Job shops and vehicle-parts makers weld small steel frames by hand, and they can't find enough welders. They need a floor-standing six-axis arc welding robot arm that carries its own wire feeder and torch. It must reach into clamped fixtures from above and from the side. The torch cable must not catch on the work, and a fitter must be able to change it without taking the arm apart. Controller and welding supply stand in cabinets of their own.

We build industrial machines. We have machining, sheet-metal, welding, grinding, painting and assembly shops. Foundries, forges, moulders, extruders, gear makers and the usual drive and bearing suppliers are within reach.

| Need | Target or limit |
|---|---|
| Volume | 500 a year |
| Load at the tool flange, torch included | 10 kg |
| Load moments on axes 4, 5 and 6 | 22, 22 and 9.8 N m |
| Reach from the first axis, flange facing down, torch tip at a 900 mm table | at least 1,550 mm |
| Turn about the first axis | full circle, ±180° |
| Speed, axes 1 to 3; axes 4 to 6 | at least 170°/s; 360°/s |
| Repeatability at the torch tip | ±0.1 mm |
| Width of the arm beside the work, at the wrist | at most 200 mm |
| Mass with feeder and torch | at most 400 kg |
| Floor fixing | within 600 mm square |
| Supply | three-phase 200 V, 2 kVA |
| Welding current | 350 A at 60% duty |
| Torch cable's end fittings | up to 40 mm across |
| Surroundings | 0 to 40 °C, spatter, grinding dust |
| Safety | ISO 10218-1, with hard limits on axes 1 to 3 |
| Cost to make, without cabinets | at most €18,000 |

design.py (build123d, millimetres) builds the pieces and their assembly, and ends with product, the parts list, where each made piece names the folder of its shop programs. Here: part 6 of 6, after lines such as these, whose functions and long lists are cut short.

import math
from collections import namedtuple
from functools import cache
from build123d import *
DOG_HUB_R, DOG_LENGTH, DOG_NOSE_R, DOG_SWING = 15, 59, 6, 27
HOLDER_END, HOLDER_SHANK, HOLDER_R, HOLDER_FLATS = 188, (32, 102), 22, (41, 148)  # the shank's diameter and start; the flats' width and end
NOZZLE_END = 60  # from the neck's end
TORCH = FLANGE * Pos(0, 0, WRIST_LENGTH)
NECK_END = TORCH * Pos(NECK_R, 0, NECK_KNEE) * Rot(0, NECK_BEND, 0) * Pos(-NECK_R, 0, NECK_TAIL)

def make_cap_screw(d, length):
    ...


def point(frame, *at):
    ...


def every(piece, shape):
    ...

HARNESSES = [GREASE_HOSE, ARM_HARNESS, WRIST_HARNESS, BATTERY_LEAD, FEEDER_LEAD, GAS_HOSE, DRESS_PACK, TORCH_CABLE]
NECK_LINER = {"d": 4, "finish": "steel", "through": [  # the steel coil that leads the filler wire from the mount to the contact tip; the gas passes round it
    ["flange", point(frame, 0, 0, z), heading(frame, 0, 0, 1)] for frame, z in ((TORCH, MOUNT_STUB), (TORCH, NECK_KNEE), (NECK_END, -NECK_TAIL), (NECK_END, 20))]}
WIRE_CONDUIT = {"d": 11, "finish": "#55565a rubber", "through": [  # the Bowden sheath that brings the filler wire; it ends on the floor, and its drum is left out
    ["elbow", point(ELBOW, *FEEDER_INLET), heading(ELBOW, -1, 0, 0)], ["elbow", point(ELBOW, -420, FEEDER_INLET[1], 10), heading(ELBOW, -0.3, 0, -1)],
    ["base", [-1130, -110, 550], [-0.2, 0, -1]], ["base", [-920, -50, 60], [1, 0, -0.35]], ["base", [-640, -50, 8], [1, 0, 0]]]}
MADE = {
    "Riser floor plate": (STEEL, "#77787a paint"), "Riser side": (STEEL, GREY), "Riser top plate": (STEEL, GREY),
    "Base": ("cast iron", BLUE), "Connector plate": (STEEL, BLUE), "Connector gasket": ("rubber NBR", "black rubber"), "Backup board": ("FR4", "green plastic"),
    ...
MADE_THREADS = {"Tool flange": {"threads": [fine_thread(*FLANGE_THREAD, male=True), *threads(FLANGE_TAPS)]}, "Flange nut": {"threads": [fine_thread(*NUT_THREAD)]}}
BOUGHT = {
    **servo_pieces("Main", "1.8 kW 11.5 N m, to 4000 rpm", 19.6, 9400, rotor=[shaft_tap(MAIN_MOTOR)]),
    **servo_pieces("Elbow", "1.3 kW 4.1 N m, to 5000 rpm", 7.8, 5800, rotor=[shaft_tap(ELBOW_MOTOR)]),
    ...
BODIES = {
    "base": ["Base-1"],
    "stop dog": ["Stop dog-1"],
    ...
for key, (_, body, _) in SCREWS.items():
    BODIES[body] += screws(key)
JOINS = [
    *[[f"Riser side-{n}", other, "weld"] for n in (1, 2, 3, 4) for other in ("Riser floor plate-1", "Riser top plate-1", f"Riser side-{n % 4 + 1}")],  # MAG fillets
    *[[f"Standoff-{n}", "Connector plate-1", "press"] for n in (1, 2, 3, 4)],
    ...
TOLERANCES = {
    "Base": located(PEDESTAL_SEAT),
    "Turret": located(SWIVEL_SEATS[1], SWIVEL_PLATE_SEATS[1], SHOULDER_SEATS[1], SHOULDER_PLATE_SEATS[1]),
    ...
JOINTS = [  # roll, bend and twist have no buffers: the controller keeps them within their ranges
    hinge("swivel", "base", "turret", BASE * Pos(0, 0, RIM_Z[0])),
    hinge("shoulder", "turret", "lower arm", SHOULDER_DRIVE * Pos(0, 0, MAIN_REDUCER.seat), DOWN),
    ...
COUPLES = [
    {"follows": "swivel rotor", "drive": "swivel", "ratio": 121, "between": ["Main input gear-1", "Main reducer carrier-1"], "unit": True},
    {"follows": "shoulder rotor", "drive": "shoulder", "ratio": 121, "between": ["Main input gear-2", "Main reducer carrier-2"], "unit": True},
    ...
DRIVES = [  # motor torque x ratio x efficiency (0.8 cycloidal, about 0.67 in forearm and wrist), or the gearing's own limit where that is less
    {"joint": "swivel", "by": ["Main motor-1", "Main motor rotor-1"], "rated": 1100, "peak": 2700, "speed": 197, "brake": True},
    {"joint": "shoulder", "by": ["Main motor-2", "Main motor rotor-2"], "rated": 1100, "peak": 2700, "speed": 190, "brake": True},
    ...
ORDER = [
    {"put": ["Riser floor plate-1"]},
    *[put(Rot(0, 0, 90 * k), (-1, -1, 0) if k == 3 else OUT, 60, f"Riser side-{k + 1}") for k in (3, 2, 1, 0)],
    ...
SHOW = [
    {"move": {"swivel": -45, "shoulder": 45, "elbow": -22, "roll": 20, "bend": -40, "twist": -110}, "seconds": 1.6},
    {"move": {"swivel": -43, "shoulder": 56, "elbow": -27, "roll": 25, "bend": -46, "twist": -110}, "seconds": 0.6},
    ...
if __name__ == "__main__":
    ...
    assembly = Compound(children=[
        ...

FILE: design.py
        *every("Screw M3x8", make_cap_screw(3, 8)),  # Screw M3x8
        *every("Screw M3x14", make_cap_screw(3, 14)),  # Screw M3x14
        *every("Thread lock screw M4x10", make_cap_screw(4, 10)),  # Thread lock screw M4x10
        *every("Cover screw M4x16", make_cap_screw(4, 16)),  # Cover screw M4x16
        *every("Screw M4x20", make_cap_screw(4, 20)),  # Screw M4x20
        *every("Screw M5x12", make_cap_screw(5, 12)),  # Screw M5x12
        *every("Screw M5x16", make_cap_screw(5, 16)),  # Screw M5x16
        *every("Screw M5x20", make_cap_screw(5, 20)),  # Screw M5x20
        *every("Screw M6x12", make_cap_screw(6, 12)),  # Screw M6x12
        *every("Screw M6x16", make_cap_screw(6, 16)),  # Screw M6x16
        *every("Flange screw M6x25", make_cap_screw(6, 25)),  # Flange screw M6x25
        *every("Screw M6x25", make_cap_screw(6, 25)),  # Screw M6x25
        *every("Screw M6x30", make_cap_screw(6, 30)),  # Screw M6x30
        *every("Screw M6x50", make_cap_screw(6, 50)),  # Screw M6x50
        *every("Fork screw M6x65", make_cap_screw(6, 65)),  # Fork screw M6x65
        *every("Thread lock screw M8x16", make_cap_screw(8, 16)),  # Thread lock screw M8x16
        *every("Screw M8x20", make_cap_screw(8, 20)),  # Screw M8x20
        *every("Screw M8x25", make_cap_screw(8, 25)),  # Screw M8x25
        *every("Hub screw M8x30", make_cap_screw(8, 30)),  # Hub screw M8x30
        *every("Screw M10x35", make_cap_screw(10, 35)),  # Screw M10x35
        *every("Hub screw M10x40", make_cap_screw(10, 40)),  # Hub screw M10x40
    ])

    product = {
        "name": "Six-axis arc welding robot arm",
        "yearly": 500,
        "pieces": {**{name: {"folder": name.lower().replace(" ", "_"), "material": material, "finish": finish, **MADE_THREADS.get(name, {})} for name, (material, finish) in MADE.items()}, **BOUGHT},
        "bodies": BODIES,
        "joins": JOINS,
        "joints": JOINTS,
        "couples": COUPLES,
        "followers": [{"joint": "stop dog", "between": ["Stop dog-1", "Turret-1"], "pushed": True}],
        "stops": [{"joint": "stop dog", "at": way * DOG_SWING, "between": ["Stop dog-1", f"Swivel buffer-{n}"]} for n, way in ((1, -1), (2, 1))],
        "drives": DRIVES,
        "tools": [{"on": "Tool flange-1", "at": point(TORCH, 0, 0, 0), "payload_kg": 10}],
        "harnesses": HARNESSES,
        "cables": [WIRE_CONDUIT, NECK_LINER],
        "tolerances": TOLERANCES,
        "order": ORDER,
        "show": SHOW,
        "stands": False,
        "mounted": ["Riser floor plate-1"],
        "spec": {"grams": 358000, "volts": 200, "watts": 2000,  # the arm's 280 kg, with riser (67 kg), feeder, outrigger and torch (11 kg)
                 "flows": [{"of": "shielding gas", "bar": 0.5, "in": point(TORCH, 0, 0, HOLDER_SHANK[1] + 3), "out": point(NECK_END, 6, 0, NOZZLE_END - 4), "bore": 2}]},  # its valve is in the feeder
    }
